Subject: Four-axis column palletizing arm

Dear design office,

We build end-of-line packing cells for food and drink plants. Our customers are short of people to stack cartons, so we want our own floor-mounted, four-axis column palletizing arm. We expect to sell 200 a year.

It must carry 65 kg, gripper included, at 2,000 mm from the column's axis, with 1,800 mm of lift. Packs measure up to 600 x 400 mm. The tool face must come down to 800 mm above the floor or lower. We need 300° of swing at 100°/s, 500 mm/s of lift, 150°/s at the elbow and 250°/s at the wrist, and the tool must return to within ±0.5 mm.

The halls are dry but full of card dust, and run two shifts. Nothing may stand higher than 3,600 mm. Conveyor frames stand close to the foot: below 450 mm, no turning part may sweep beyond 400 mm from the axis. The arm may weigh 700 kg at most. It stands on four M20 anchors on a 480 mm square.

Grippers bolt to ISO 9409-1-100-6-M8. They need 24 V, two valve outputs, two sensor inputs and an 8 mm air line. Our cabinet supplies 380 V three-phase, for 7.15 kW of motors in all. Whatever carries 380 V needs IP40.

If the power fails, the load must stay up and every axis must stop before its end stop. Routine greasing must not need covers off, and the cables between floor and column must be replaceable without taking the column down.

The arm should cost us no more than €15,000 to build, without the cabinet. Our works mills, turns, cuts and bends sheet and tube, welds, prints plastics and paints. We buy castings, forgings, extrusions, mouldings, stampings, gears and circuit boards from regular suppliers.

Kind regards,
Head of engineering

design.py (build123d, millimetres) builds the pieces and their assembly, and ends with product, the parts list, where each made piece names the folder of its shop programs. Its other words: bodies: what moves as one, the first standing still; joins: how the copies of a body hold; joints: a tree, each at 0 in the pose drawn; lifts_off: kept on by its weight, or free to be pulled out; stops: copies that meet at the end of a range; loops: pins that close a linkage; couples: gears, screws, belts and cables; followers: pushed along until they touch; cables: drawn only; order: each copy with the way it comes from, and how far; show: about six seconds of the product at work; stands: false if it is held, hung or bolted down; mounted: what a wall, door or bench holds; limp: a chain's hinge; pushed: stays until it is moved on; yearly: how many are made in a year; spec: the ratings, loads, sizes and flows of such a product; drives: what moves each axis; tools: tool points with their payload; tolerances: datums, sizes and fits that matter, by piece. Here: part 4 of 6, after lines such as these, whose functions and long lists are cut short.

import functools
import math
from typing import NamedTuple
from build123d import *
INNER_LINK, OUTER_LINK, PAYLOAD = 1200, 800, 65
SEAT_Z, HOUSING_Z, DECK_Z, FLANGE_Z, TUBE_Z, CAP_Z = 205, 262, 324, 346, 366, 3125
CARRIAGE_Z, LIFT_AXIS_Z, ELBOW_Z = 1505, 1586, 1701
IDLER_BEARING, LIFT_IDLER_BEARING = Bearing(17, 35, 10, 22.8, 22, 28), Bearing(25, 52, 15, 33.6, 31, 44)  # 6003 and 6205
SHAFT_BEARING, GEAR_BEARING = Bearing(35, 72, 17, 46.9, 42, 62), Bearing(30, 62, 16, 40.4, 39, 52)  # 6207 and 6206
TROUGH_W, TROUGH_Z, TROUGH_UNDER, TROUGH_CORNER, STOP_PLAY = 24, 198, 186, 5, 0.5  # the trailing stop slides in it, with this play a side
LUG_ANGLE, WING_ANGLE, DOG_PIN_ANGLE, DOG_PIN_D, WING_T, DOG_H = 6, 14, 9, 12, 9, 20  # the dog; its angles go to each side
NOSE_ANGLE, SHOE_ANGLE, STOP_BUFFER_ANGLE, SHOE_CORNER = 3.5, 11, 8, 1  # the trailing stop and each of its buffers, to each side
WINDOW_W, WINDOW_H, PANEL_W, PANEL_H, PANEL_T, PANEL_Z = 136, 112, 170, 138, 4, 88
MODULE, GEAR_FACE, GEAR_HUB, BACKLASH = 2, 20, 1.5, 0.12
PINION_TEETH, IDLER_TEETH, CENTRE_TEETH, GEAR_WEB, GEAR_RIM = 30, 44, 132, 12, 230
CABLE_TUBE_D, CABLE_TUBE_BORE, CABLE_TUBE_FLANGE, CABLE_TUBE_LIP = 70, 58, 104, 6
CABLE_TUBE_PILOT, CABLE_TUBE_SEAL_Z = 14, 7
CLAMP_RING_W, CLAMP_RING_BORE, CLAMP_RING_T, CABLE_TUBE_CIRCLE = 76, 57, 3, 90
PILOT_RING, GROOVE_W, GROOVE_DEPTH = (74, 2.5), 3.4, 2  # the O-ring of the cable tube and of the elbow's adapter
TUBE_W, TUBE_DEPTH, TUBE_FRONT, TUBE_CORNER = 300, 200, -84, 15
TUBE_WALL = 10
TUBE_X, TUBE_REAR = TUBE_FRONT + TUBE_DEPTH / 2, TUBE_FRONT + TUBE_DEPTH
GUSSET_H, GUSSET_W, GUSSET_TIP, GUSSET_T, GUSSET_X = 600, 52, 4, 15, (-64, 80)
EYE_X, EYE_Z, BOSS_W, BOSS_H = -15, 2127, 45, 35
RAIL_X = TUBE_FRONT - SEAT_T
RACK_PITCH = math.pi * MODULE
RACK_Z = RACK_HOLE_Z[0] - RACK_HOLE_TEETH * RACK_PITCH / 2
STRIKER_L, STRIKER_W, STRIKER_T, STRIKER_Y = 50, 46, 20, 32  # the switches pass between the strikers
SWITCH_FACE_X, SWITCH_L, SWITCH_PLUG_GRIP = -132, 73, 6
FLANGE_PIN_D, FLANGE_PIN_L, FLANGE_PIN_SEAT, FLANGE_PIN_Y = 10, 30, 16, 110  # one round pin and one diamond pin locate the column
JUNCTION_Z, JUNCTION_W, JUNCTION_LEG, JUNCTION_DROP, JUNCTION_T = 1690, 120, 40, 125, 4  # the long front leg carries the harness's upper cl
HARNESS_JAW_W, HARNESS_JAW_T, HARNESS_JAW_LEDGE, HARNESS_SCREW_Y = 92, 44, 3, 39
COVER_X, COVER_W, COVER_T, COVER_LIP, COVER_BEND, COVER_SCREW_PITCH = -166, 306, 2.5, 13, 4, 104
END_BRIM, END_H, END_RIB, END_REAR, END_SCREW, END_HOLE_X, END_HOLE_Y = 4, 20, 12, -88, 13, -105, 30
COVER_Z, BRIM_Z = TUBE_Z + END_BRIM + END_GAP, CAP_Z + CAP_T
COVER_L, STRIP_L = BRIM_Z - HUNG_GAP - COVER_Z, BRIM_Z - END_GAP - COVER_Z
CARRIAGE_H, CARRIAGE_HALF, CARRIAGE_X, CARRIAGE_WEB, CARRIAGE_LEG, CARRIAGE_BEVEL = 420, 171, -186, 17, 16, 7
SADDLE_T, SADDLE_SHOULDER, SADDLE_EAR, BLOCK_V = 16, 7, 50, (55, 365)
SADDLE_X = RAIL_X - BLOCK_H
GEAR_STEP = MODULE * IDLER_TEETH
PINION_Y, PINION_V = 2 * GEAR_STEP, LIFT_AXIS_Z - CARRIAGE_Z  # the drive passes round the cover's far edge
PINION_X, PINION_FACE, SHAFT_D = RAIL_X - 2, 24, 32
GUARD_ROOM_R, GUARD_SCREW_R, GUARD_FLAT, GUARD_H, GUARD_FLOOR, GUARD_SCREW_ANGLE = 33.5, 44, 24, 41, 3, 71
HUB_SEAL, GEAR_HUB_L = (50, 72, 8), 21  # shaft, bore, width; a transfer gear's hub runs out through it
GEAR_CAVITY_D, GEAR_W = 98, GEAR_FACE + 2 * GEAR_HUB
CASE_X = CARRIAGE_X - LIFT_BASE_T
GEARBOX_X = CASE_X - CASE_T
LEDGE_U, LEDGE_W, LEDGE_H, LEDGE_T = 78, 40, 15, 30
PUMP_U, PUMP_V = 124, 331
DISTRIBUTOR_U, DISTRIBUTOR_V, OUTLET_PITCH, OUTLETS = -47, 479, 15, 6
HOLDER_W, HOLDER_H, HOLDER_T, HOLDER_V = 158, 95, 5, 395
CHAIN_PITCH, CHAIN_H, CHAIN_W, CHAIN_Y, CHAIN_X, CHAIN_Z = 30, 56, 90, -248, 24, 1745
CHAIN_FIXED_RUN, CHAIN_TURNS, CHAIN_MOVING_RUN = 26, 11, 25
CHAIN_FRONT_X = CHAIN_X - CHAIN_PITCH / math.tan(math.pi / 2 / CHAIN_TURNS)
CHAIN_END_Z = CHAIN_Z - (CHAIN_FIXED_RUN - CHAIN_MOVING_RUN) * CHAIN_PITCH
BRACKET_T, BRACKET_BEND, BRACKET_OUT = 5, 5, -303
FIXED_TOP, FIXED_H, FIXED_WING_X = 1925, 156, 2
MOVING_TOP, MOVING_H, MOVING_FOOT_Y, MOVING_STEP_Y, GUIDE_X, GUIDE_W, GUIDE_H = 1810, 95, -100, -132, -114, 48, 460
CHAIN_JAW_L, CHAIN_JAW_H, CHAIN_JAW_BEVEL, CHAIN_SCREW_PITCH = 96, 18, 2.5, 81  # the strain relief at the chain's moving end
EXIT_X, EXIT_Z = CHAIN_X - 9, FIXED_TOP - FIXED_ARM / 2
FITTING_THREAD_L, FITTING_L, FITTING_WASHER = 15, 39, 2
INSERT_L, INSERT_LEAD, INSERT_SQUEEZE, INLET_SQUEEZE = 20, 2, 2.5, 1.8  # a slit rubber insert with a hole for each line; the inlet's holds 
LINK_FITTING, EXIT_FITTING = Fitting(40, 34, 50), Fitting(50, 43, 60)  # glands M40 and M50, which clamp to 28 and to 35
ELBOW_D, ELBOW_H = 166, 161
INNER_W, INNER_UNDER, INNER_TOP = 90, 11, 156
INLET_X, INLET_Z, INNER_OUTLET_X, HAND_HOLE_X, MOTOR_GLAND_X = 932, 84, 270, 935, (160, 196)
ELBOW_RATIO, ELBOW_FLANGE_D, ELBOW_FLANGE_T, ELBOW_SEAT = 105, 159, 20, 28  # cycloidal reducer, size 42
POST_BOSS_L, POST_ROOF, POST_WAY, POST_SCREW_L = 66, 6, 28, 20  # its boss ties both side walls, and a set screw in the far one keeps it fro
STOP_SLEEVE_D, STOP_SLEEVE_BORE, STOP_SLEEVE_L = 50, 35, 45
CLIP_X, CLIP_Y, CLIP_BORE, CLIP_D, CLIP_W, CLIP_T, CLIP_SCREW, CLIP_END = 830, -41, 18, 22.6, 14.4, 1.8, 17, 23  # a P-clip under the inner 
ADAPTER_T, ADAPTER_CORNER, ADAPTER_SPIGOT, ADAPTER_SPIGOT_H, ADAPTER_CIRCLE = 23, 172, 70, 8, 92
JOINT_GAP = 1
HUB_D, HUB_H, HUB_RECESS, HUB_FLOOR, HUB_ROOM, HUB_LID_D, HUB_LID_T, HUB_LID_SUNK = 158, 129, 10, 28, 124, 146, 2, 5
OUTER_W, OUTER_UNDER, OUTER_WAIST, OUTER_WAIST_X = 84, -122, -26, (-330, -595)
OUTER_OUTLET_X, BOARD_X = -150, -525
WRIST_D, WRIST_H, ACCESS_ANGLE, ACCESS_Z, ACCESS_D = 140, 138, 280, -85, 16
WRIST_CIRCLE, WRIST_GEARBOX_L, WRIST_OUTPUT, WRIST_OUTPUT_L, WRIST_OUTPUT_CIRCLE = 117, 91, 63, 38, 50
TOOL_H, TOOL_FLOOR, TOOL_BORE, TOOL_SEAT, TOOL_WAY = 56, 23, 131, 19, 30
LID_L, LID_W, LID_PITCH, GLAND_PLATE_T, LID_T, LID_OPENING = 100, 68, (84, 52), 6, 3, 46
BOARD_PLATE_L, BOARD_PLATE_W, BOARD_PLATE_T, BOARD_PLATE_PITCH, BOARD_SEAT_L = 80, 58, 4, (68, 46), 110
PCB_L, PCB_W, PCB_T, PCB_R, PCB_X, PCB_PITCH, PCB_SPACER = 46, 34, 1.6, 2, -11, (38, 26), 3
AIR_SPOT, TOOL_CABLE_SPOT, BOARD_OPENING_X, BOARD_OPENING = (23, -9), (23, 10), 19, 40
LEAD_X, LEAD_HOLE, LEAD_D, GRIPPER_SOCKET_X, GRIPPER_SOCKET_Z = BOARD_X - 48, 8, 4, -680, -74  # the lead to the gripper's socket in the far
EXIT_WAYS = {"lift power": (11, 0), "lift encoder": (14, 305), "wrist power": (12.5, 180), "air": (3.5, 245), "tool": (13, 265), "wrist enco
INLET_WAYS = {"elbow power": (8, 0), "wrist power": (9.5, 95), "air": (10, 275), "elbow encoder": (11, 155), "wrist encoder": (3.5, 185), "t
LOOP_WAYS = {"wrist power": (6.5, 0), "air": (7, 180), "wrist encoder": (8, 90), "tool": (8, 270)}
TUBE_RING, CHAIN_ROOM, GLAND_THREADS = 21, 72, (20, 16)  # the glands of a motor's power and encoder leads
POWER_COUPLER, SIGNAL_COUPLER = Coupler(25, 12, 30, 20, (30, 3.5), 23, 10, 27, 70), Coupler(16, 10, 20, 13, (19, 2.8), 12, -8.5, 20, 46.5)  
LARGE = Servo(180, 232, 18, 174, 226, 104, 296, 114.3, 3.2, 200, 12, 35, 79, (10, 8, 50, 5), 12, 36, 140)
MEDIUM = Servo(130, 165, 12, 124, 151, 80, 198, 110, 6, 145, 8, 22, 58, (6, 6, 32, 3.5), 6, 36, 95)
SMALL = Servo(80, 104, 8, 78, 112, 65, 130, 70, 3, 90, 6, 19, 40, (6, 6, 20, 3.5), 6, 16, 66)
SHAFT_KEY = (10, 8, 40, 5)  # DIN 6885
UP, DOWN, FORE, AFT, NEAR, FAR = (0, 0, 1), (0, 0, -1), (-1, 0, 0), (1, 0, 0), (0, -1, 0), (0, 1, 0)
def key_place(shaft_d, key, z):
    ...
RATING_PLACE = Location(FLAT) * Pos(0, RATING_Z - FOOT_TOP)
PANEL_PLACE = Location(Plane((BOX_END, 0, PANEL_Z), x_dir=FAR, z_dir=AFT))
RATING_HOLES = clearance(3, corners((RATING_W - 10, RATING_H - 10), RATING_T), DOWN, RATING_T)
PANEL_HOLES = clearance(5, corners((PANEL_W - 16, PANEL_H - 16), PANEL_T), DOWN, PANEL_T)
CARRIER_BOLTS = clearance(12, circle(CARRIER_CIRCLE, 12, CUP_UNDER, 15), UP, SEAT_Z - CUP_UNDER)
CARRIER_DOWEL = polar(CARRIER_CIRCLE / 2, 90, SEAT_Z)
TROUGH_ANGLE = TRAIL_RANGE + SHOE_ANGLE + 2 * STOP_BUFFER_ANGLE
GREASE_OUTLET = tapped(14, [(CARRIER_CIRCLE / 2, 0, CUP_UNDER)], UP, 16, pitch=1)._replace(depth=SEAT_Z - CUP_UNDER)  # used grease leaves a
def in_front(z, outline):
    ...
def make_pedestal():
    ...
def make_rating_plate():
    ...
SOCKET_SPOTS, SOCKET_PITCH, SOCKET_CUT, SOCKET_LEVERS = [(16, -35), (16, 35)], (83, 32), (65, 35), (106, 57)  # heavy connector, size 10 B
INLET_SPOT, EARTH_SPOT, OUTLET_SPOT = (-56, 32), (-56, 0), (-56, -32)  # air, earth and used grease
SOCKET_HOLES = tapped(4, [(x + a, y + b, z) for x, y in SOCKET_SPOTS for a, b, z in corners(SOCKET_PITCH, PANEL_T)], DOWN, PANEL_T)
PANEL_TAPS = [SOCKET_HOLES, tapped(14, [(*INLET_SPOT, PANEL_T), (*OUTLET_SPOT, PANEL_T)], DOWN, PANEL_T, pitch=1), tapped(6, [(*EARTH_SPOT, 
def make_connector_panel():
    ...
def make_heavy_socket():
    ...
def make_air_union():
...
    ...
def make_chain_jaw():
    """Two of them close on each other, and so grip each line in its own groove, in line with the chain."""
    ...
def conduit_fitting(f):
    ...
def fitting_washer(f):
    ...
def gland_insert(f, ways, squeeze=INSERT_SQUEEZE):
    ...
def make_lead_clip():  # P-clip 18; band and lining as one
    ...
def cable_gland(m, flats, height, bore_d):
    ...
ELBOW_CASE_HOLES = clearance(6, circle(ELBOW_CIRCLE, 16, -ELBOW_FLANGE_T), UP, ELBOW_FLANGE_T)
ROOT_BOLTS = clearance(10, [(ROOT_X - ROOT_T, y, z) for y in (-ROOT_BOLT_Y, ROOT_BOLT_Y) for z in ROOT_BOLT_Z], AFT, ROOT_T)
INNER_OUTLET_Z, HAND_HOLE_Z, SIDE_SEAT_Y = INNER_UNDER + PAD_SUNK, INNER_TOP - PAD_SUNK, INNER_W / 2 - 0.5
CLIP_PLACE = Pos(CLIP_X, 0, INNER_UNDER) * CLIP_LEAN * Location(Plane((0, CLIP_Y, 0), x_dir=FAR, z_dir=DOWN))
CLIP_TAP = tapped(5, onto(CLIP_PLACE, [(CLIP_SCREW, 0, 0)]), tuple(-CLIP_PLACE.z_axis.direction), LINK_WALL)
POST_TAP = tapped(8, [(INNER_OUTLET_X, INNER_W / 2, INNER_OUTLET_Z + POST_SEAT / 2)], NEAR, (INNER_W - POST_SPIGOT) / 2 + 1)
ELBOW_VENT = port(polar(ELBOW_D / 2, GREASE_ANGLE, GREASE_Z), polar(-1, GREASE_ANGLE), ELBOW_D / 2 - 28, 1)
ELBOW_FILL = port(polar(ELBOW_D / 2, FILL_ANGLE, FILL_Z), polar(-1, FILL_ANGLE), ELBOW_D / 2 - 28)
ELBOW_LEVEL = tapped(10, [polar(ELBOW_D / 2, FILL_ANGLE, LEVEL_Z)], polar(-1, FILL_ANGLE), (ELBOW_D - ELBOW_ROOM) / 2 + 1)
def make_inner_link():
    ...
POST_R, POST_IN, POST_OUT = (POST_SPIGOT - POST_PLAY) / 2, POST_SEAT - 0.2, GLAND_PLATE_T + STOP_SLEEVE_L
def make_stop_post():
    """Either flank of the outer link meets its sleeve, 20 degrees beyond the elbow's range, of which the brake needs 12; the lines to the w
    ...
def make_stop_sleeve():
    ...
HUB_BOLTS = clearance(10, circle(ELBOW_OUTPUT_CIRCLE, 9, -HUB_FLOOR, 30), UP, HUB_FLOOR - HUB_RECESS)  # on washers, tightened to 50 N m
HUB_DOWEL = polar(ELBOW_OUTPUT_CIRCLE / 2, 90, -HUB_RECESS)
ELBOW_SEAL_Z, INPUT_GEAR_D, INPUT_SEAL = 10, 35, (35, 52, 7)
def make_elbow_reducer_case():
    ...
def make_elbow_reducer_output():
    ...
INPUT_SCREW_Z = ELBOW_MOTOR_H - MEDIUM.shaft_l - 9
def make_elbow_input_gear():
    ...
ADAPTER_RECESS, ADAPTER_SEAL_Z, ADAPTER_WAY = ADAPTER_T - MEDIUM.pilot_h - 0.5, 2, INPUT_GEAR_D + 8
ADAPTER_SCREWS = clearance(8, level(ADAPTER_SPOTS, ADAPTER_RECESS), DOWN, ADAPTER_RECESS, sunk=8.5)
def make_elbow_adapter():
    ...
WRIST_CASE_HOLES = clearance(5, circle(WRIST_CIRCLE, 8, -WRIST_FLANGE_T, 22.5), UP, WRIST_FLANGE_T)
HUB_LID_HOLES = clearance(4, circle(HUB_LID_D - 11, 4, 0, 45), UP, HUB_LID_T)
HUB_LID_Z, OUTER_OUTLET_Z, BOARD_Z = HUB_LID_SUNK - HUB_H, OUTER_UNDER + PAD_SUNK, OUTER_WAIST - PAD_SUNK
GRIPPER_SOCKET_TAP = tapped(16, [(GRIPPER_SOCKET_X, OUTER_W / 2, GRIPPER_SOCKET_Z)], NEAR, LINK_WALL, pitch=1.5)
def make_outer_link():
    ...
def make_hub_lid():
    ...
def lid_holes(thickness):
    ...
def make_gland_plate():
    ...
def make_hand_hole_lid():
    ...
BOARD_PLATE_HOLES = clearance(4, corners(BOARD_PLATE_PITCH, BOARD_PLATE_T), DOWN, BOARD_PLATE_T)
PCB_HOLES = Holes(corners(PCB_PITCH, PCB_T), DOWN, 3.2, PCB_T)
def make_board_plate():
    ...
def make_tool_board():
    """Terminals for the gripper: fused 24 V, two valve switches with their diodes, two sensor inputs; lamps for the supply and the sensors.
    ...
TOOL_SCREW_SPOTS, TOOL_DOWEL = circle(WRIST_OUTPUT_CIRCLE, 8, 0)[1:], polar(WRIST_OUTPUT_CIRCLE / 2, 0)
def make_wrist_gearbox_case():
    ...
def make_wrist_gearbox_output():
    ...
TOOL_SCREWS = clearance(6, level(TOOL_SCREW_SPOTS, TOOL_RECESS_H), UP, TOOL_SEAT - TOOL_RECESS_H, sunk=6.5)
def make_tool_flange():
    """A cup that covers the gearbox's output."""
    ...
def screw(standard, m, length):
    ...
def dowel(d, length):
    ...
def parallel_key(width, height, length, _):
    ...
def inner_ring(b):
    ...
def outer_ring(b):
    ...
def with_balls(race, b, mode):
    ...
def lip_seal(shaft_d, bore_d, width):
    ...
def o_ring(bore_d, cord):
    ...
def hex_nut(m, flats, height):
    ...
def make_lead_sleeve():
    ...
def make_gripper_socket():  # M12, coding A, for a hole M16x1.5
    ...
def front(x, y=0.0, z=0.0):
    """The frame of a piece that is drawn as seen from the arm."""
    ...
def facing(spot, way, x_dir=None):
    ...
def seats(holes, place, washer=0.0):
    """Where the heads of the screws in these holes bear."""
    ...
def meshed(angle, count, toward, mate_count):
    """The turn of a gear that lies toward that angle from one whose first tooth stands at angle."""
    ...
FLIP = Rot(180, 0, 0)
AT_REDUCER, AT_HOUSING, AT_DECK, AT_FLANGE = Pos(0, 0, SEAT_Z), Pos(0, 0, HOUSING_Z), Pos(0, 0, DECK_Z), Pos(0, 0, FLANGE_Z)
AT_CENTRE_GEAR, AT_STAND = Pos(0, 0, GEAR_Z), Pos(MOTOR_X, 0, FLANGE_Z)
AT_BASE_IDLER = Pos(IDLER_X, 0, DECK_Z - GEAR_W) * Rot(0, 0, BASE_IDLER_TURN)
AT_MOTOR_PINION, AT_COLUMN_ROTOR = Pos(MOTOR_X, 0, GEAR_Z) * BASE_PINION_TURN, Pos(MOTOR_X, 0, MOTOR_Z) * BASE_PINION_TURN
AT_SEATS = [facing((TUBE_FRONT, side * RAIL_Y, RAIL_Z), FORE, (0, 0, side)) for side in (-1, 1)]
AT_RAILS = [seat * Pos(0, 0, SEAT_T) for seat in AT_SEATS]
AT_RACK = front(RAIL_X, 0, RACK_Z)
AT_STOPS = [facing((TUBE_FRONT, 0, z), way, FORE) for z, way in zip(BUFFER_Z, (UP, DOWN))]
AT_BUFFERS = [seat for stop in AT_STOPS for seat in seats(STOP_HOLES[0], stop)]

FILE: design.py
AT_STRIKERS = [facing((SADDLE_X - SADDLE_T / 2, side * STRIKER_Y, z), way, AFT) for z, way in ((CARRIAGE_Z, DOWN), (CARRIAGE_Z + CARRIAGE_H, UP)) for side in (-way[2], way[2])]
AT_SWITCHES = [front(SWITCH_FACE_X, 0, z) for z in SWITCH_Z]
AT_SWITCH_PLUGS = [switch * Pos(0, 0, -SWITCH_L) * Rot(0, 0, 90) for switch in AT_SWITCHES]
AT_COLUMN_LIDS, AT_JUNCTION_LID = [facing((TUBE_REAR, 0, z), AFT, FAR) for z in COLUMN_HOLE_Z], facing((TUBE_REAR, 0, JUNCTION_HOLE_Z), AFT, FAR)
AT_JUNCTION = Pos(0, 0, JUNCTION_Z)
AT_PANEL_NUTS = {name: AT_JUNCTION * Pos(spot) for name, spot in JUNCTION_SPOTS.items()}
AT_COUPLERS = {name: AT_PANEL_NUTS[name] * Pos(0, 0, -JUNCTION_T) for name in (*POWER_LINES, *SIGNAL_LINES)}
AT_PLUGS = {name: place * Pos(0, 0, coupler_of(name).face) for name, place in AT_COUPLERS.items()}
AT_HARNESS_JAWS = [AT_JUNCTION * Pos(0, 0, -JUNCTION_DROP) * Rot(0, 0, angle) for angle in (180, 0)]
AT_CLAMPS = [AT_REDUCER * Pos(0, 0, -CABLE_TUBE_LIP), AT_HARNESS_JAWS[1] * Pos(0, 0, HARNESS_JAW_LEDGE)]
AT_FLANGE_PINS = [Pos(x, y, FLANGE_Z - FLANGE_PIN_SEAT) for x, y, _ in FLANGE_DOWELS]
AT_BOSSES = [facing((EYE_X, side * TUBE_W / 2, EYE_Z), (0, side, 0), AFT) for side in (-1, 1)]
AT_GUSSETS = [facing((x - side * GUSSET_T / 2, side * TUBE_W / 2, TUBE_Z), (side, 0, 0), (0, side, 0)) for side in (-1, 1) for x in GUSSET_X]
AT_COVER = facing((COVER_X, 0, COVER_Z), AFT, UP)
AT_STRIP = facing((RAIL_X, -COVER_W / 2, COVER_Z + STRIP_L), FAR, DOWN)
AT_COVER_FOOT, AT_COVER_END = Pos(0, 0, TUBE_Z), Pos(0, 0, BRIM_Z + END_BRIM) * FLIP
AT_SADDLE, AT_PLATE = front(SADDLE_X, 0, CARRIAGE_Z), front(SADDLE_X - SADDLE_T, 0, CARRIAGE_Z)
AT_GUARD = AT_SADDLE * Pos(-PINION_Y, PINION_V, -SADDLE_SHOULDER - GUARD_H)
AT_PADS = [place * Pos(u, v, floor) * way for place, floor, way in ((AT_SADDLE, SADDLE_PAD_FLOOR, Pos()), (AT_PLATE, PLATE_PAD_FLOOR, FLIP)) for u, v, _ in PAD_SPOTS]
AT_LIFT_BASE, AT_CASE, AT_GEARBOX = (front(x, 0, LIFT_AXIS_Z) for x in (CARRIAGE_X, CASE_X, GEARBOX_X))
AT_LIFT_MOTOR = AT_GEARBOX * Pos(0, 0, GEARBOX_TOP)
SHAFT_TURN = -math.degrees(((LIFT_AXIS_Z - RACK_Z) % RACK_PITCH) / (MODULE * PINION_TEETH / 2))
LIFT_IDLER_TURN = meshed(SHAFT_TURN, IDLER_TEETH, 0, IDLER_TEETH)
OUTPUT_TURN = Rot(0, 0, meshed(LIFT_IDLER_TURN, IDLER_TEETH, 0, IDLER_TEETH))
AT_SHAFT = front(PINION_X, PINION_Y, LIFT_AXIS_Z) * Rot(0, 0, SHAFT_TURN)
AT_LIFT_IDLER = AT_CASE * Pos(-GEAR_STEP, 0) * Rot(0, 0, LIFT_IDLER_TURN)
AT_FACE = front(CARRIAGE_X, 0, CARRIAGE_Z)
AT_LEDGE, AT_PUMP = AT_FACE * Pos(LEDGE_U, LEDGE_V), AT_FACE * Pos(PUMP_U, PUMP_V)
AT_HOLDER, AT_DISTRIBUTOR = AT_FACE * Pos(DISTRIBUTOR_U, HOLDER_V + HOLDER_H / 2), AT_FACE * Pos(DISTRIBUTOR_U, DISTRIBUTOR_V, HOLDER_T)
AT_FIXED, AT_MOVING = Pos(0, 0, FIXED_TOP), Pos(0, 0, MOVING_TOP)
AT_INNER, AT_OUTER = Pos(-INNER_LINK, 0, ELBOW_Z), Pos(-INNER_LINK, 0, ELBOW_Z - JOINT_GAP)
AT_ELBOW, AT_ADAPTER = AT_INNER * Pos(0, 0, ELBOW_SEAT), AT_INNER * Pos(0, 0, ELBOW_H)
AT_ELBOW_MOTOR = AT_ADAPTER * Pos(0, 0, ADAPTER_T)
AT_WRIST = AT_OUTER * Pos(-OUTER_LINK, 0, -WRIST_H)
AT_WRIST_MOTOR, AT_TOOL = AT_WRIST * Pos(0, 0, WRIST_GEARBOX_L), AT_WRIST * Pos(0, 0, -WRIST_OUTPUT_L - TOOL_SEAT)
AT_GLAND_PLATES = [AT_INNER * Pos(INNER_OUTLET_X, 0, INNER_OUTLET_Z) * FLIP, AT_OUTER * Pos(OUTER_OUTLET_X, 0, OUTER_OUTLET_Z) * FLIP]
AT_HAND_HOLE, AT_HUB_LID = AT_INNER * Pos(HAND_HOLE_X, 0, HAND_HOLE_Z), AT_OUTER * Pos(0, 0, HUB_LID_Z - HUB_LID_T)
AT_BOARD_PLATE = AT_OUTER * Pos(BOARD_X, 0, BOARD_Z)
AT_BOARD = AT_BOARD_PLATE * Pos(PCB_X, 0, BOARD_PLATE_T + PCB_SPACER)
AT_FITTING_WASHERS = [facing((EXIT_X, -TUBE_W / 2 - BRACKET_T, EXIT_Z), NEAR, UP), AT_INNER * facing((INLET_X, -SIDE_SEAT_Y, INLET_Z), NEAR, AFT), AT_GLAND_PLATES[1] * Pos(0, 0, GLAND_PLATE_T)]
AT_EXIT, AT_INLET, AT_LOOP = (washer * Pos(0, 0, FITTING_WASHER) for washer in AT_FITTING_WASHERS)
IN_FITTING, AT_POST, AT_CLIP = Pos(0, 0, FITTING_L - INSERT_L - 2), AT_GLAND_PLATES[0], AT_INNER * CLIP_PLACE
AT_CHAIN_JAWS = [facing((CHAIN_FRONT_X, CHAIN_Y, MOVING_TOP), DOWN, FORE), Pos(CHAIN_FRONT_X, CHAIN_Y, MOVING_TOP - CHAIN_JAW_H)]
AT_CHAIN_WASHERS, AT_CHAIN_NUTS = (seats(CHAIN_JAW_HOLES, AT_CHAIN_JAWS[1], washer) for washer in (0, 1))
AT_GLANDS = [*(facing((TUBE_REAR, y, z), AFT) for _, y, z in COLUMN_PLUGS), *(AT_INNER * facing((x, SIDE_SEAT_Y, INLET_Z), FAR) for x in MOTOR_GLAND_X)]
AT_SOCKETS = [PANEL_PLACE * Pos(x, y, PANEL_T) for x, y in SOCKET_SPOTS]
AT_EARTH = PANEL_PLACE * Pos(*EARTH_SPOT) * FLIP
AT_UNIONS = [PANEL_PLACE * Pos(*INLET_SPOT, PANEL_T), AT_BOARD_PLATE * Pos(*AIR_SPOT, BOARD_PLATE_T), AT_PANEL_NUTS["air"]]
AT_GREASE_UNION, AT_GREASE_OUTLET = Pos(GREASE_OUTLET.spots[0]) * FLIP, PANEL_PLACE * Pos(*OUTLET_SPOT, PANEL_T)
AT_BREATHERS = [seats(vent, place, -1)[0] for vent, place in ((STAND_VENT, AT_STAND), (CASE_VENT, AT_CASE), (ELBOW_VENT, AT_INNER))]
AT_CLAMP_RING, AT_DOG = AT_CLAMPS[0] * Pos(0, 0, -CLAMP_RING_T) * Rot(0, 0, 45), Pos(0, 0, DOG_Z) * FLIP
AT_TRAILING_STOP = in_front(TROUGH_Z, Pos())
AT_STOP_BUFFERS = [AT_TRAILING_STOP * Rot(0, 0, side * (TROUGH_ANGLE - STOP_BUFFER_ANGLE)) for side in (-1, 1)]
ELBOW_RANGE = 180 - math.degrees(math.asin((OUTER_W + STOP_SLEEVE_D) / 2 / INNER_OUTLET_X))
AT_LEAD_SLEEVE, AT_GRIPPER_SOCKET = AT_OUTER * Pos(LEAD_X, 0, BOARD_Z), AT_OUTER * facing(GRIPPER_SOCKET_TAP.spots[0], FAR)
AT_IDLER_BEARINGS = [AT_BASE_IDLER * Pos(0, 0, z) for z in (-IDLER_BEARING.w, GEAR_W)]
AT_LIFT_IDLER_BEARINGS = [AT_LIFT_IDLER * Pos(0, 0, z) for z in (-LIFT_IDLER_BEARING.w, GEAR_W)]
AT_SHAFT_BEARING, AT_GEAR_BEARING = AT_SHAFT * Pos(0, 0, BEARING_SEAT_W), AT_SHAFT * Pos(0, 0, GEAR_SEAT_W + TRANSFER_L)
AT_TRANSFER_GEARS = [AT_SHAFT * Pos(0, 0, GEAR_SEAT_W), AT_CASE * OUTPUT_TURN * Pos(0, 0, -GEAR_HUB_L)]
AT_GEAR_WASHERS = [AT_GEAR_BEARING * Pos(0, 0, GEAR_BEARING.w), AT_TRANSFER_GEARS[1] * FLIP]

CHAIN_LINKS = CHAIN_FIXED_RUN + CHAIN_TURNS - 1 + CHAIN_MOVING_RUN
CHAIN_STEP = 180 / CHAIN_TURNS


def chain_turns(lift):
    first = CHAIN_FIXED_RUN - round(lift / (2 * CHAIN_PITCH))
    return [CHAIN_STEP * (first <= k < first + CHAIN_TURNS) for k in range(CHAIN_LINKS)]


AT_LINKS, link_place = [], Pos(CHAIN_X, CHAIN_Y, CHAIN_Z) * Rot(0, 90, 0)
for pin_turn in chain_turns(0):
    AT_LINKS.append(link_place * Rot(0, pin_turn, 0))
    link_place = AT_LINKS[-1] * Pos(CHAIN_PITCH, 0, 0)
AT_CHAIN_ENDS = [facing((CHAIN_X, CHAIN_Y, CHAIN_Z), AFT, UP), facing((CHAIN_FRONT_X, CHAIN_Y, CHAIN_END_Z), FORE, UP)]

CAP_SCREW, BUTTON, GRUB = "ISO4762", "ISO7380", "ISO4026"
# Cap screws are of class 12.9; all screws go in with thread locker, the grease plugs, the transfer gears' keyways and the joint faces of turret, carrier and gear case with sealant
SCREWS = {  # name: standard, thread, length, places, the body that carries them
    "Carrier bolt": (CAP_SCREW, 12, 45, seats(CARRIER_BOLTS, Pos()), "pedestal"),
    "Cable tube screw": (CAP_SCREW, 5, 16, seats(CABLE_TUBE_HOLES, AT_REDUCER), "pedestal"),
    "Clamp ring screw": (CAP_SCREW, 5, 8, seats(CLAMP_RING_HOLES, AT_CLAMP_RING), "pedestal"),
    "Panel screw": (BUTTON, 5, 12, seats(PANEL_HOLES, PANEL_PLACE), "pedestal"),
    "Socket screw": (CAP_SCREW, 4, 8, seats(SOCKET_HOLES, PANEL_PLACE, 4), "pedestal"),
    "Earth screw": (CAP_SCREW, 6, 16, seats(PANEL_TAPS[2], PANEL_PLACE), "pedestal"),
    "Rating screw": (BUTTON, 3, 6, seats(RATING_HOLES, RATING_PLACE), "pedestal"),
    "Centre gear screw": (CAP_SCREW, 6, 20, seats(CENTRE_GEAR_HOLES[0], AT_CENTRE_GEAR), "centre gear"),
    "Dog screw": (CAP_SCREW, 10, 25, seats(DOG_HOLE, AT_DOG), "column"),
    "Turret fill plug": (GRUB, 10, 10, seats(TURRET_FILL, AT_HOUSING, -2), "column"),
    "Turret drain plug": (GRUB, 10, 10, seats(TURRET_DRAIN, AT_HOUSING, -2), "column"),
    "Deck bolt": (CAP_SCREW, 10, 90, seats(DECK_BOLTS, AT_DECK), "column"),
    "Tail screw": (CAP_SCREW, 8, 25, seats(TAIL_SCREWS, AT_DECK), "column"),
    "Column bolt": (CAP_SCREW, 16, 40, seats(FLANGE_BOLTS, AT_FLANGE, 3), "column"),
    "Stand screw": (CAP_SCREW, 8, 60, seats(STAND_SCREWS, AT_STAND), "column"),
    "Column motor screw": (CAP_SCREW, LARGE.screw, 35, seats(servo_holes(LARGE), COLUMN_MOTOR_PLACE), "column"),
    "Pinion screw": (CAP_SCREW, LARGE.tap, 50, [AT_MOTOR_PINION * FLIP * Pos(0, 0, END_WASHERS["pinion"][1])], "column rotor"),
    "Junction screw": (BUTTON, 6, 16, seats(JUNCTION_SCREWS, Pos(0, 0, TUBE_Z)), "column"),
    "Harness screw": (CAP_SCREW, 6, 100, seats(HARNESS_JAW_HOLES, AT_HARNESS_JAWS[1]), "column"),
    "Column lid screw": (BUTTON, 5, 12, [*(p for lid in AT_COLUMN_LIDS for p in seats(COLUMN_LID_HOLES, lid)), *seats(JUNCTION_LID_HOLES, AT_JUNCTION_LID)], "column"),
    "Rail screw": (CAP_SCREW, 8, 25, [p for rail in AT_RAILS for p in seats(RAIL_HOLES, rail)], "column"),
    "Rack screw": (CAP_SCREW, 6, 30, seats(RACK_HOLES, AT_RACK), "column"),
    "Strip screw": (BUTTON, 6, 16, seats(STRIP_HOLES, AT_STRIP), "column"),

    "Cover end screw": (BUTTON, 6, 10, [Pos(x, y, z) for z in (TUBE_Z + END_BRIM, BRIM_Z + END_BRIM) for x, y, _ in END_SPOTS], "column"),
    "Cover screw": (CAP_SCREW, 5, 12, seats(COVER_HOLES, AT_COVER) + seats(COVER_SLOTS, AT_COVER, 1), "column"),
    "Fixed bracket screw": (CAP_SCREW, 6, 16, seats(FIXED_FOOT_HOLES, AT_FIXED), "column"),
    "Fixed end screw": (BUTTON, 5, 16, seats(FIXED_CHAIN_HOLES, AT_FIXED), "column"),
    "Block screw": (CAP_SCREW, 8, 16, seats(BLOCK_SCREWS, AT_SADDLE), "carriage"),
    "Guard screw": (CAP_SCREW, 4, 50, seats(GUARD_SCREWS, AT_GUARD), "carriage"),
    "Striker screw": (CAP_SCREW, 6, 25, [p for striker in AT_STRIKERS for p in seats(STRIKER_HOLES, striker)], "carriage"),
    "Leg screw": (CAP_SCREW, 8, 30, seats(NEAR_LEG_SCREWS, AT_SADDLE), "carriage"),
    "Far leg screw": (CAP_SCREW, 8, 35, seats(FAR_LEG_SCREWS, AT_SADDLE), "carriage"),
    "Lift base screw": (CAP_SCREW, 6, 25, seats(LIFT_BASE_SCREWS, AT_LIFT_BASE), "carriage"),
    "Lift ear screw": (CAP_SCREW, 8, 30, seats(LIFT_EAR_SCREWS, AT_LIFT_BASE), "carriage"),
    "Case screw": (CAP_SCREW, 6, 40, [p for holes in CASE_SCREWS for p in seats(holes, AT_CASE)], "carriage"),
    "Case drain plug": (GRUB, 10, 10, seats(CASE_DRAIN, AT_CASE, -1), "carriage"),
    "Gearbox screw": (CAP_SCREW, 8, 40, seats(GEARBOX_SCREWS, AT_CASE), "carriage"),
    "Lift motor screw": (CAP_SCREW, MEDIUM.screw, 30, seats(servo_holes(MEDIUM), AT_LIFT_MOTOR), "carriage"),
    "Shaft screw": (CAP_SCREW, 8, 20, [AT_GEAR_WASHERS[0] * Pos(0, 0, END_WASHERS["gear"][1])], "pinion"),
    "Output screw": (CAP_SCREW, 8, 20, [AT_GEAR_WASHERS[1] * Pos(0, 0, END_WASHERS["gear"][1])], "lift output"),
    "Lift hub screw": (GRUB, 6, HUB_SCREW_L, seats(LIFT_HUB_TAP, AT_GEARBOX, HUB_SCREW_L - (LIFT_HUB_D - MEDIUM.shaft) / 2), "lift rotor"),
    "Ledge screw": (CAP_SCREW, 5, 35, seats(LEDGE_HOLES, AT_LEDGE), "carriage"),
    "Pump ear screw": (CAP_SCREW, 6, 16, seats(PUMP_EAR_HOLES, AT_PUMP), "carriage"),
    "Pump screw": (CAP_SCREW, 6, 60, seats(PUMP_BODY_HOLES, AT_PUMP), "carriage"),
    "Holder screw": (CAP_SCREW, 6, 16, seats(HOLDER_HOLES, AT_HOLDER), "carriage"),
    "Distributor screw": (CAP_SCREW, 5, 20, seats(DISTRIBUTOR_HOLES, AT_DISTRIBUTOR), "carriage"),
    "Moving bracket screw": (CAP_SCREW, 6, 16, seats(MOVING_FOOT_HOLES, AT_MOVING), "carriage"),
    "Moving end screw": (BUTTON, 5, 16, seats(MOVING_CHAIN_HOLES, AT_MOVING), "carriage"),
    "Chain jaw screw": (CAP_SCREW, 5, 70, seats(MOVING_JAW_HOLES, AT_MOVING), "carriage"),
    "Clip screw": (BUTTON, 5, 10, seats(CLIP_TAP, AT_INNER, CLIP_T), "carriage"),
    "Face screw": (CAP_SCREW, 6, 12, seats(FACE_TAPS, AT_PLATE), "carriage"),
    "Side screw": (CAP_SCREW, 5, 8, seats(SADDLE_SIDE_TAPS, AT_SADDLE) + seats(LEG_SIDE_TAP, AT_PLATE) + seats(WING_TAP, AT_MOVING), "carriage"),
    "Root bolt": (CAP_SCREW, 10, 35, seats(ROOT_BOLTS, AT_INNER, 2), "carriage"),
    "Elbow case screw": (CAP_SCREW, 6, 35, seats(ELBOW_CASE_HOLES, AT_ELBOW), "carriage"),
    "Adapter screw": (CAP_SCREW, 8, 20, seats(ADAPTER_SCREWS, AT_ADAPTER), "carriage"),
    "Elbow motor screw": (CAP_SCREW, MEDIUM.screw, 30, seats(servo_holes(MEDIUM), AT_ELBOW_MOTOR), "carriage"),
    "Elbow level plug": (GRUB, 10, 10, seats(ELBOW_LEVEL, AT_INNER, -2), "carriage"),
    "Elbow fill plug": (GRUB, 10, 10, seats(ELBOW_FILL, AT_INNER, -2), "carriage"),
    "Inner plate screw": (CAP_SCREW, 5, 16, seats(lid_holes(GLAND_PLATE_T), AT_GLAND_PLATES[0]), "carriage"),
    "Post screw": (GRUB, 8, POST_SCREW_L, seats(POST_TAP, AT_INNER, POST_SCREW_L - (INNER_W / 2 - POST_R)), "carriage"),
    "Hand hole screw": (BUTTON, 5, 12, seats(lid_holes(LID_T), AT_HAND_HOLE), "carriage"),
    "Input gear screw": (CAP_SCREW, MEDIUM.tap, 25, [AT_ELBOW * Pos(0, 0, INPUT_SCREW_Z) * FLIP], "elbow rotor"),
    "Hub bolt": (CAP_SCREW, 10, 35, seats(HUB_BOLTS, AT_OUTER, 2), "outer link"),
    "Hub lid screw": (BUTTON, 4, 10, seats(HUB_LID_HOLES, AT_HUB_LID), "outer link"),
    "Outer plate screw": (CAP_SCREW, 5, 16, seats(lid_holes(GLAND_PLATE_T), AT_GLAND_PLATES[1]), "outer link"),
    "Board plate screw": (CAP_SCREW, 4, 12, seats(BOARD_PLATE_HOLES, AT_BOARD_PLATE), "outer link"),
    "Board screw": (BUTTON, 3, 8, seats(PCB_HOLES, AT_BOARD), "outer link"),
    "Wrist case screw": (CAP_SCREW, 5, 20, seats(WRIST_CASE_HOLES, AT_WRIST), "outer link"),
    "Wrist motor screw": (CAP_SCREW, SMALL.screw, 20, seats(servo_holes(SMALL), AT_WRIST_MOTOR), "outer link"),
    "Wrist hub screw": (GRUB, 6, HUB_SCREW_L, seats(WRIST_HUB_TAP, AT_WRIST, HUB_SCREW_L - (WRIST_HUB_D - SMALL.shaft) / 2), "wrist rotor"),
    "Tool flange screw": (CAP_SCREW, 6, 16, seats(TOOL_SCREWS, AT_TOOL), "tool"),
}
DOWELS = {  # name: diameter, length, places, the piece that they are pressed into, its body
    "Carrier dowel": (10, 24, [Pos(*CARRIER_DOWEL) * Pos(0, 0, -10.5)], "Column reducer carrier-1", "pedestal"),
    "Tail dowel": (8, 24, [Pos(x, y, DECK_Z - 14) for x, y, _ in TAIL_DOWELS], "Turret housing-1", "column"),
    "Dog dowel": (DOG_PIN_D, 24, [AT_DOG * Pos(x, y, WING_T - 0.5) * FLIP for x, y, _ in DOG_PINS], "Column reducer case-1", "column"),
    "Flange dowel": (FLANGE_PIN_D, FLANGE_PIN_L, AT_FLANGE_PINS[:1], "Turret deck-1", "column"),
    "Leg dowel": (8, 24, [AT_PLATE * Pos(u, v, -13) for u, v, _ in LEG_DOWELS], "Saddle-1", "carriage"),
    "Lift dowel": (8, 40, [AT_LIFT_BASE * Pos(u, v, -11) for u, v, _ in LIFT_DOWELS], "Carriage plate-1", "carriage"),
    "Root dowel": (8, 24, [AT_FACE * Pos(u, LINK_V + v, -11) for u, v in LINK_DOWELS], "Inner link-1", "carriage"),
    "Hub dowel": (8, 24, [AT_OUTER * Pos(*HUB_DOWEL) * Pos(0, 0, -12)], "Elbow reducer output-1", "outer link"),
    "Tool dowel": (6, 16, [AT_TOOL * Pos(*TOOL_DOWEL) * Pos(0, 0, TOOL_SEAT - 9)], "Tool flange-1", "tool"),
}


def screws(name):
    standard, m, length, places, _ = SCREWS[name]
    return [place * screw(standard, m, length) for place in places]


def dowels(name):
    d, length, places, *_ = DOWELS[name]
    return [place * dowel(d, length) for place in places]


def copies(piece, places):
    return [place * piece for place in places]


def keyed(s, rotor_place):
    return rotor_place * key_place(s.shaft, s.key, servo_key_z(s)) * parallel_key(*s.key)


if __name__ == "__main__":
    assembly = Compound(children=[
        make_pedestal(),  # Pedestal-1
        RATING_PLACE * make_rating_plate(),  # Rating plate-1
        PANEL_PLACE * make_connector_panel(),  # Connector panel-1
        AT_SOCKETS[0] * make_heavy_socket(),  # Power socket-1
        AT_SOCKETS[1] * make_heavy_socket(),  # Signal socket-1
        AT_EARTH * hex_nut(6, 10, 5.2),  # Earth nut-1
        *copies(make_air_union(), AT_UNIONS),  # Air union
        AT_GREASE_UNION * make_air_union(),  # Grease union-1
        AT_GREASE_OUTLET * make_grease_outlet(),  # Grease outlet-1
        *copies(make_stop_buffer(), AT_STOP_BUFFERS),  # Stop buffer
        AT_TRAILING_STOP * make_trailing_stop(),  # Trailing stop-1
        AT_DOG * make_stop_dog(),  # Stop dog-1
        AT_REDUCER * make_column_reducer_carrier(),  # Column reducer carrier-1
        AT_REDUCER * make_column_reducer_case(),  # Column reducer case-1
        AT_REDUCER * make_column_reducer_sun(),  # Column reducer sun-1
        *copies(main_bearing(230, 262, 18), [AT_REDUCER * Pos(0, 0, z) for z in (14, 69)]),  # Column main bearing
        AT_REDUCER * Pos(0, 0, COLUMN_SEAL_Z) * o_ring(279, 3),  # Column O-ring-1
        AT_REDUCER * make_cable_tube(),  # Cable tube-1
        *copies(make_cable_clamp(), AT_CLAMPS),  # Cable clamp
        AT_CLAMP_RING * make_clamp_ring(),  # Clamp ring-1
        *copies(o_ring(*PILOT_RING), [AT_REDUCER * Pos(0, 0, CABLE_TUBE_SEAL_Z), AT_ADAPTER * Pos(0, 0, GROOVE_DEPTH / 2)]),  # Pilot O-ring
        AT_CENTRE_GEAR * make_centre_gear(),  # Centre gear-1
        AT_HOUSING * make_turret_housing(),  # Turret housing-1
        AT_BASE_IDLER * make_idler(),  # Idler-1
        *copies(inner_ring(IDLER_BEARING), AT_IDLER_BEARINGS),  # Idler bearing inner
        *copies(outer_ring(IDLER_BEARING), AT_IDLER_BEARINGS),  # Idler bearing outer
        AT_DECK * make_turret_deck(),  # Turret deck-1
        Pos(0, 0, FLANGE_Z - 2) * FLIP * lip_seal(*TUBE_SEAL),  # Cable tube seal-1
        AT_STAND * make_motor_stand(),  # Motor stand-1
        *copies(make_breather(), AT_BREATHERS[:2]),  # Breather
        COLUMN_MOTOR_PLACE * servo_case(LARGE),  # Column motor-1
        COLUMN_MOTOR_PLACE * servo_winding(LARGE),  # Column winding-1
        COLUMN_MOTOR_PLACE * servo_brake(LARGE),  # Column brake-1
        COLUMN_MOTOR_PLACE * servo_encoder(LARGE),  # Column encoder-1
        AT_COLUMN_ROTOR * servo_rotor(LARGE),  # Column rotor-1
        keyed(LARGE, AT_COLUMN_ROTOR),  # Column motor key-1
        AT_MOTOR_PINION * make_motor_pinion(),  # Motor pinion-1
        AT_MOTOR_PINION * FLIP * make_pinion_washer(),  # Pinion washer-1
        AT_FLANGE_PINS[1] * make_diamond_pin(),  # Diamond pin-1
        AT_FLANGE * make_column_flange(),  # Column flange-1
        Pos(0, 0, TUBE_Z) * make_column_tube(),  # Column tube-1
        *copies(make_gusset(), AT_GUSSETS),  # Gusset
        Pos(0, 0, CAP_Z) * make_column_cap(),  # Column cap-1
        *copies(make_rail_seat(), AT_SEATS),  # Rail seat
        *copies(make_eye_boss(), AT_BOSSES),  # Eye boss
        *copies(make_stop_block(), AT_STOPS),  # Stop block
        *copies(ring(30, 17, 0, 3), seats(FLANGE_BOLTS, AT_FLANGE)),  # Column washer
        *copies(make_eye_bolt(), [boss * Pos(0, 0, BOSS_H) for boss in AT_BOSSES]),  # Eye bolt
        *copies(make_buffer_stud(), AT_BUFFERS),  # Buffer stud
        *copies(make_buffer_rubber(), AT_BUFFERS),  # Buffer rubber
        *copies(make_travel_switch(), AT_SWITCHES),  # Travel switch
        *copies(hex_nut(12, 18, 6), [facing((TUBE_FRONT + TUBE_WALL, 0, z), AFT) for z in SWITCH_Z]),  # Switch nut
        *copies(make_switch_plug(), AT_SWITCH_PLUGS),  # Switch plug
        AT_JUNCTION * make_junction_plate(),  # Junction plate-1
        *copies(panel_socket(POWER_COUPLER), [AT_COUPLERS[name] for name in POWER_LINES]),  # Power coupler
        *copies(hex_nut(POWER_COUPLER.thread, *POWER_COUPLER.nut), [AT_PANEL_NUTS[name] for name in POWER_LINES]),  # Power nut
        *copies(cable_plug(POWER_COUPLER), [AT_PLUGS[name] for name in POWER_LINES]),  # Power plug
        *copies(panel_socket(SIGNAL_COUPLER), [AT_COUPLERS[name] for name in SIGNAL_LINES]),  # Signal coupler
        *copies(hex_nut(SIGNAL_COUPLER.thread, *SIGNAL_COUPLER.nut), [AT_PANEL_NUTS[name] for name in SIGNAL_LINES]),  # Signal nut
        *copies(cable_plug(SIGNAL_COUPLER), [AT_PLUGS[name] for name in SIGNAL_LINES]),  # Signal plug
        *copies(make_harness_jaw(), AT_HARNESS_JAWS),  # Harness jaw
        *copies(hex_nut(6, 10, 5.2), seats(HARNESS_LEG_HOLES, AT_JUNCTION)),  # Harness nut
        *copies(make_column_lid(), AT_COLUMN_LIDS),  # Column lid
        AT_JUNCTION_LID * make_junction_lid(),  # Junction lid-1
        *copies(make_rail(), AT_RAILS),  # Rail
        *copies(make_rail_block(), [facing((RAIL_X, -u, CARRIAGE_Z + v), FORE, UP) for u, v in BLOCK_SPOTS]),  # Rail block
        AT_RACK * make_rack(),  # Rack-1
        AT_STRIP * make_side_strip(),  # Side strip-1
        AT_COVER_FOOT * make_cover_foot(),  # Cover foot-1
        AT_COVER_END * make_cover_end(),  # Cover end-1
        *copies(ring(10, 5.3, 0, 1), seats(COVER_SLOTS, AT_COVER)),  # Cover washer
        AT_COVER * make_cover(),  # Cover-1
        AT_SADDLE * make_saddle(),  # Saddle-1
        *copies(make_striker(), AT_STRIKERS),  # Striker
        *copies(make_cover_pad(), AT_PADS),  # Cover pad
        AT_GUARD * make_pinion_guard(),  # Pinion guard-1
        AT_PLATE * make_carriage_plate(),  # Carriage plate-1
        AT_SHAFT * make_pinion_shaft(),  # Pinion shaft-1
        AT_SHAFT_BEARING * with_balls(inner_ring, SHAFT_BEARING, Mode.SUBTRACT),  # Shaft bearing inner-1
        AT_SHAFT_BEARING * with_balls(outer_ring, SHAFT_BEARING, Mode.ADD),  # Shaft bearing outer-1
        AT_GEAR_BEARING * with_balls(inner_ring, GEAR_BEARING, Mode.SUBTRACT),  # Gear bearing inner-1
        AT_GEAR_BEARING * with_balls(outer_ring, GEAR_BEARING, Mode.ADD),  # Gear bearing outer-1
        AT_TRANSFER_GEARS[0] * FLIP * make_shaft_sleeve(),  # Shaft sleeve-1
        *copies(make_transfer_gear(), AT_TRANSFER_GEARS),  # Transfer gear
        *copies(parallel_key(*SHAFT_KEY), [gear * key_place(SHAFT_D, SHAFT_KEY, TRANSFER_L / 2) for gear in AT_TRANSFER_GEARS]),  # Gear key
        AT_LIFT_IDLER * make_lift_idler(),  # Lift idler-1
        *copies(inner_ring(LIFT_IDLER_BEARING), AT_LIFT_IDLER_BEARINGS),  # Lift idler bearing inner
        *copies(outer_ring(LIFT_IDLER_BEARING), AT_LIFT_IDLER_BEARINGS),  # Lift idler bearing outer
        *copies(lip_seal(*HUB_SEAL), [AT_CASE * Pos(u, 0, -HUB_SEAL[2]) for u in (-PINION_Y, 0)]),  # Hub seal
        *copies(make_gear_washer(), AT_GEAR_WASHERS),  # Gear washer
        AT_LIFT_BASE * make_lift_base(),  # Lift base-1
        AT_CASE * make_gear_case(),  # Gear case-1
        seats(CASE_FILL, AT_CASE)[0] * make_grease_nipple(),  # Grease nipple-1
        AT_LEDGE * make_drive_ledge(),  # Drive ledge-1
        AT_GEARBOX * make_lift_gearbox_case(),  # Lift gearbox case-1
        AT_GEARBOX * make_lift_gearbox_adapter(),  # Lift gearbox adapter-1
        AT_GEARBOX * OUTPUT_TURN * make_lift_gearbox_output(),  # Lift gearbox output-1
        AT_GEARBOX * input_hub(MEDIUM, GEARBOX_TOP, LIFT_HUB_D, 16, 30, [LIFT_HUB_TAP]),  # Lift gearbox input-1
        AT_LIFT_MOTOR * servo_case(MEDIUM),  # Lift motor-1
        AT_LIFT_MOTOR * servo_winding(MEDIUM),  # Lift winding-1
        AT_LIFT_MOTOR * servo_brake(MEDIUM),  # Lift brake-1
        AT_LIFT_MOTOR * servo_encoder(MEDIUM),  # Lift encoder-1
        AT_LIFT_MOTOR * servo_rotor(MEDIUM),  # Lift rotor-1
        keyed(MEDIUM, AT_LIFT_MOTOR),  # Motor key-1

        AT_PUMP * make_pump_body(),  # Pump body-1
        AT_PUMP * make_pump_reservoir(),  # Pump reservoir-1
        AT_PUMP * make_pump_cap(),  # Pump cap-1
        AT_PUMP * make_pump_lever(),  # Pump lever-1
        AT_HOLDER * make_distributor_plate(),  # Distributor plate-1
        AT_DISTRIBUTOR * make_distributor(),  # Distributor-1
        AT_FIXED * make_fixed_bracket(),  # Fixed bracket-1
        AT_MOVING * make_moving_bracket(),  # Moving bracket-1
        *copies(make_chain_end(), AT_CHAIN_ENDS),  # Chain end
        *copies(make_chain_inner_link(), AT_LINKS[::2]),  # Chain inner link
        *copies(make_chain_outer_link(), AT_LINKS[1::2]),  # Chain outer link
        *copies(make_chain_jaw(), AT_CHAIN_JAWS),  # Chain jaw
        *copies(ring(10, 5.3, 0, 1), AT_CHAIN_WASHERS),  # Chain jaw washer
        *copies(hex_nut(5, 8, 4.7), AT_CHAIN_NUTS),  # Chain jaw nut
        AT_EXIT * conduit_fitting(EXIT_FITTING),  # Exit fitting-1
        AT_FITTING_WASHERS[0] * fitting_washer(EXIT_FITTING),  # Exit washer-1
        AT_EXIT * IN_FITTING * gland_insert(EXIT_FITTING, EXIT_WAYS),  # Exit insert-1
        *copies(conduit_fitting(LINK_FITTING), [AT_INLET, AT_LOOP]),  # Conduit fitting
        *copies(fitting_washer(LINK_FITTING), AT_FITTING_WASHERS[1:]),  # Fitting washer
        AT_INLET * IN_FITTING * gland_insert(LINK_FITTING, INLET_WAYS, INLET_SQUEEZE),  # Inlet insert-1
        *copies(gland_insert(LINK_FITTING, LOOP_WAYS), [AT_POST * Pos(0, 0, -POST_IN), AT_LOOP * IN_FITTING]),  # Loop insert
        *copies(cable_gland(GLAND_THREADS[0], 24, 27, 13.5), AT_GLANDS[::2]),  # Power gland
        *copies(cable_gland(GLAND_THREADS[1], 19, 25, 9.5), AT_GLANDS[1::2]),  # Cable gland
        AT_INNER * make_inner_link(),  # Inner link-1
        *copies(ring(20, 10.5, 0, 2), seats(ROOT_BOLTS, AT_INNER)),  # Root washer
        AT_BREATHERS[2] * make_breather(),  # Elbow vent plug-1
        AT_HAND_HOLE * make_hand_hole_lid(),  # Hand hole lid-1
        *copies(make_gland_plate(), AT_GLAND_PLATES),  # Gland plate
        AT_POST * make_stop_post(),  # Stop post-1
        AT_POST * Pos(0, 0, GLAND_PLATE_T) * make_stop_sleeve(),  # Stop sleeve-1
        AT_CLIP * make_lead_clip(),  # Lead clip-1
        AT_ELBOW * make_elbow_reducer_case(),  # Elbow reducer case-1
        AT_ELBOW * make_elbow_reducer_output(),  # Elbow reducer output-1
        *copies(main_bearing(104, 120, 12), [AT_ELBOW * Pos(0, 0, z) for z in (-20, 13)]),  # Elbow main bearing
        AT_ELBOW * make_elbow_input_gear(),  # Elbow input gear-1
        AT_ELBOW * Pos(0, 0, ELBOW_SEAL_Z) * o_ring(132, 2.5),  # Elbow O-ring-1
        AT_ADAPTER * make_elbow_adapter(),  # Elbow adapter-1
        AT_ADAPTER * Pos(0, 0, ADAPTER_SEAL_Z + INPUT_SEAL[2]) * FLIP * lip_seal(*INPUT_SEAL),  # Input gear seal-1
        AT_ELBOW_MOTOR * servo_case(MEDIUM),  # Elbow motor-1
        AT_ELBOW_MOTOR * servo_winding(MEDIUM),  # Elbow winding-1
        AT_ELBOW_MOTOR * servo_brake(MEDIUM),  # Elbow brake-1
        AT_ELBOW_MOTOR * servo_encoder(MEDIUM),  # Elbow encoder-1
        AT_ELBOW_MOTOR * servo_rotor(MEDIUM),  # Elbow rotor-1
        keyed(MEDIUM, AT_ELBOW_MOTOR),  # Motor key-2
        AT_OUTER * make_outer_link(),  # Outer link-1
        *copies(ring(20, 10.5, 0, 2), seats(HUB_BOLTS, AT_OUTER)),  # Hub washer
        AT_HUB_LID * make_hub_lid(),  # Hub lid-1
        AT_BOARD_PLATE * make_board_plate(),  # Board plate-1
        AT_BOARD_PLATE * Pos(*TOOL_CABLE_SPOT) * FLIP * cable_gland(12, 15, 22, 6.5),  # Tool cable gland-1
        *copies(ring(6, 3.2, 0, PCB_SPACER), [AT_BOARD * Pos(x, y, -PCB_SPACER) for x, y, _ in PCB_HOLES.spots]),  # Board spacer
        AT_BOARD * make_tool_board(),  # Tool board-1
        AT_LEAD_SLEEVE * make_lead_sleeve(),  # Lead sleeve-1
        AT_GRIPPER_SOCKET * make_gripper_socket(),  # Gripper socket-1
        AT_WRIST * make_wrist_gearbox_case(),  # Wrist gearbox case-1
        AT_WRIST * make_wrist_gearbox_output(),  # Wrist gearbox output-1
        *copies(main_bearing(WRIST_OUTPUT, 82, 13), [AT_WRIST * Pos(0, 0, z) for z in (-20, -1)]),  # Wrist main bearing
        AT_WRIST * input_hub(SMALL, WRIST_GEARBOX_L, WRIST_HUB_D, 14, 18, [WRIST_HUB_TAP]),  # Wrist gearbox input-1
        AT_WRIST_MOTOR * servo_case(SMALL),  # Wrist motor-1
        AT_WRIST_MOTOR * servo_winding(SMALL),  # Wrist winding-1
        AT_WRIST_MOTOR * servo_brake(SMALL),  # Wrist brake-1
        AT_WRIST_MOTOR * servo_encoder(SMALL),  # Wrist encoder-1
        AT_WRIST_MOTOR * servo_rotor(SMALL),  # Wrist rotor-1
        keyed(SMALL, AT_WRIST_MOTOR),  # Wrist motor key-1
        AT_TOOL * make_tool_flange(),  # Tool flange-1
        *dowels("Carrier dowel"),  # Carrier dowel
        *dowels("Tail dowel"),  # Tail dowel
        *dowels("Dog dowel"),  # Dog dowel
        *dowels("Flange dowel"),  # Flange dowel
        *dowels("Leg dowel"),  # Leg dowel
        *dowels("Lift dowel"),  # Lift dowel
        *dowels("Root dowel"),  # Root dowel
        *dowels("Hub dowel"),  # Hub dowel
        *dowels("Tool dowel"),  # Tool dowel
        *screws("Carrier bolt"),  # Carrier bolt
        *screws("Cable tube screw"),  # Cable tube screw
        *screws("Clamp ring screw"),  # Clamp ring screw
        *screws("Panel screw"),  # Panel screw
        *screws("Socket screw"),  # Socket screw
        *screws("Earth screw"),  # Earth screw
        *screws("Rating screw"),  # Rating screw
        *screws("Centre gear screw"),  # Centre gear screw
        *screws("Dog screw"),  # Dog screw
        *screws("Turret fill plug"),  # Turret fill plug
        *screws("Turret drain plug"),  # Turret drain plug
        *screws("Deck bolt"),  # Deck bolt
        *screws("Tail screw"),  # Tail screw
        *screws("Column bolt"),  # Column bolt
        *screws("Stand screw"),  # Stand screw
        *screws("Column motor screw"),  # Column motor screw
        *screws("Pinion screw"),  # Pinion screw
        *screws("Junction screw"),  # Junction screw
        *screws("Harness screw"),  # Harness screw
        *screws("Column lid screw"),  # Column lid screw
        *screws("Rail screw"),  # Rail screw
        *screws("Rack screw"),  # Rack screw
        *screws("Strip screw"),  # Strip screw
        *screws("Cover end screw"),  # Cover end screw
        *screws("Cover screw"),  # Cover screw
        *screws("Fixed bracket screw"),  # Fixed bracket screw
        *screws("Fixed end screw"),  # Fixed end screw
        *screws("Block screw"),  # Block screw
        *screws("Guard screw"),  # Guard screw
        *screws("Striker screw"),  # Striker screw
        *screws("Leg screw"),  # Leg screw
        *screws("Far leg screw"),  # Far leg screw
        *screws("Lift base screw"),  # Lift base screw
        *screws("Lift ear screw"),  # Lift ear screw
        *screws("Case screw"),  # Case screw
        *screws("Case drain plug"),  # Case drain plug
        *screws("Gearbox screw"),  # Gearbox screw
        *screws("Lift motor screw"),  # Lift motor screw
        *screws("Shaft screw"),  # Shaft screw
        *screws("Output screw"),  # Output screw
        *screws("Lift hub screw"),  # Lift hub screw
        *screws("Ledge screw"),  # Ledge screw
        *screws("Pump ear screw"),  # Pump ear screw
        *screws("Pump screw"),  # Pump screw
        *screws("Holder screw"),  # Holder screw
        *screws("Distributor screw"),  # Distributor screw
        *screws("Moving bracket screw"),  # Moving bracket screw
        *screws("Moving end screw"),  # Moving end screw
        *screws("Chain jaw screw"),  # Chain jaw screw
        *screws("Clip screw"),  # Clip screw
        *screws("Face screw"),  # Face screw
        *screws("Side screw"),  # Side screw
        *screws("Root bolt"),  # Root bolt
        *screws("Elbow case screw"),  # Elbow case screw
        *screws("Adapter screw"),  # Adapter screw
        *screws("Elbow motor screw"),  # Elbow motor screw
        *screws("Elbow level plug"),  # Elbow level plug
        *screws("Elbow fill plug"),  # Elbow fill plug
        *screws("Inner plate screw"),  # Inner plate screw
        *screws("Post screw"),  # Post screw
        *screws("Hand hole screw"),  # Hand hole screw
        *screws("Input gear screw"),  # Input gear screw
        *screws("Hub bolt"),  # Hub bolt
        *screws("Hub lid screw"),  # Hub lid screw
        *screws("Outer plate screw"),  # Outer plate screw
        *screws("Board plate screw"),  # Board plate screw
        *screws("Board screw"),  # Board screw
        *screws("Wrist case screw"),  # Wrist case screw
        *screws("Wrist motor screw"),  # Wrist motor screw
        *screws("Wrist hub screw"),  # Wrist hub screw
        *screws("Tool flange screw"),  # Tool flange screw
    ])

# ================================================================ the product
STEEL, GEAR_STEEL, SHEET, ALLOY = "structural steel S355", "alloy steel 42CrMo4", "mild steel S235", "aluminium 6061-T6"
RED, BLACK, BRIGHT = "#e8191c paint", "#1b1b1c paint", "aluminium"
MADE = {  # name: material, finish
    "Pedestal": ("cast iron", BLACK), "Rating plate": ("aluminium 5052-H32", "#2c2c2e paint"), "Connector panel": (SHEET, BLACK),
    "Cable tube": ("steel C45", "blackened steel"), "Clamp ring": (SHEET, "blackened steel"), "Stop dog": ("steel C45", "blackened steel"),
    "Centre gear": (GEAR_STEEL, "steel"), "Turret housing": ("cast iron", BLACK), "Idler": (GEAR_STEEL, "steel"),
    "Turret deck": (STEEL, BLACK), "Motor stand": (ALLOY, BLACK), "Motor pinion": (GEAR_STEEL, "steel"), "Pinion washer": (SHEET, "blackened steel"),
    "Column flange": (STEEL, RED), "Column tube": (STEEL, RED), "Gusset": (STEEL, RED), "Column cap": (STEEL, RED), "Rail seat": (STEEL, RED), "Eye boss": (STEEL, RED), "Stop block": (STEEL, RED),
    "Column lid": (SHEET, RED), "Junction plate": (SHEET, "zinc steel"), "Side strip": (SHEET, BLACK), "Cover end": (ALLOY, BLACK), "Cover": (STEEL, BLACK),
    "Saddle": (STEEL, BLACK), "Pinion guard": (ALLOY, BLACK), "Carriage plate": (STEEL, BLACK), "Pinion shaft": (GEAR_STEEL, "steel"), "Shaft sleeve": ("steel C45", "blackened steel"), "Transfer gear": (GEAR_STEEL, "steel"),
    "Striker": (ALLOY, BRIGHT), "Cover pad": ("acetal (POM)", "black plastic"), "Lift idler": (GEAR_STEEL, "steel"),
    "Gear washer": (SHEET, "blackened steel"), "Lift base": (STEEL, BLACK), "Gear case": (ALLOY, BRIGHT), "Drive ledge": (ALLOY, BRIGHT), "Distributor plate": (SHEET, BLACK),
    "Fixed bracket": (SHEET, BLACK), "Moving bracket": (SHEET, BLACK),
    "Inner link": ("aluminium A356", RED), "Hand hole lid": (SHEET, BLACK), "Gland plate": (ALLOY, BRIGHT), "Elbow adapter": (ALLOY, BRIGHT),
    "Outer link": ("aluminium A356", RED), "Hub lid": (SHEET, RED), "Board plate": (SHEET, BLACK), "Tool board": ("FR4", "green plastic"), "Tool flange": ("steel C45", "blackened steel"),
    "Trailing stop": ("steel C45", "blackened steel"), "Stop buffer": ("TPU", "black rubber"), "Stop post": ("steel C45", "blackened steel"), "Stop sleeve": ("TPU", "black rubber"),
    "Harness jaw": (ALLOY, BRIGHT), "Junction lid": (SHEET, RED), "Cover foot": (ALLOY, BLACK), "Chain jaw": ("acetal (POM)", "black plastic"),
}
COLUMN_REDUCER = "hollow cycloidal reducer size 200, 34.86:1, 1960 N m, main bearings for 8800 N m"
ELBOW_REDUCER = "cycloidal reducer size 42, 105:1, 412 N m, 1029 N m peak, main bearings for 1660 N m"
LIFT_GEARBOX, WRIST_GEARBOX = "planetary gearbox size 120, 15:1, 210 N m", "flange-output planetary gearbox size 90, 61:1, 130 N m"
COLUMN_SERVO = "AC servo motor 180 frame, 380 V 2.9 kW, 9.2 N m at 3000 rpm, 24 V spring brake 20 N m, absolute encoder"
LIFT_SERVO = "AC servo motor 130 frame, 380 V 2 kW, 6.4 N m at 3000 rpm, 24 V spring brake 15 N m, absolute encoder"
ELBOW_SERVO = "AC servo motor 130 frame, 380 V 1.5 kW, 4.8 N m at 3000 rpm, 24 V spring brake 10 N m, absolute encoder"
WRIST_SERVO = "AC servo motor 80 frame, 380 V 750 W, 2.4 N m at 3000 rpm, 24 V spring brake 3.2 N m, absolute encoder"
GUIDE, CHAIN, PUMP = "profile rail guide 30 x 2400 with two blocks", "energy chain 48 x 73, pitch 30, R105, with end brackets", "hand grease pump 0.4 l with spare cartridge"
BUFFER, BREATHER, DARK = "rubber buffer 50 x 50, 70 Shore A, M10 stud", "sintered breather plug M10x1, flush", "#1b1b1c plastic"
BEARING_6206, BEARING_6207 = "deep groove ball bearing 6206-2RS, 30 x 62 x 16", "deep groove ball bearing 6207-2RS, 35 x 72 x 17"


def female(sets):
    return [{"male": False, "d": h.thread, "pitch": h.pitch, "from": list(spot), "to": list(Vector(spot) + Vector(h.way) * h.thread_depth)} for h in sets for spot in h.spots]
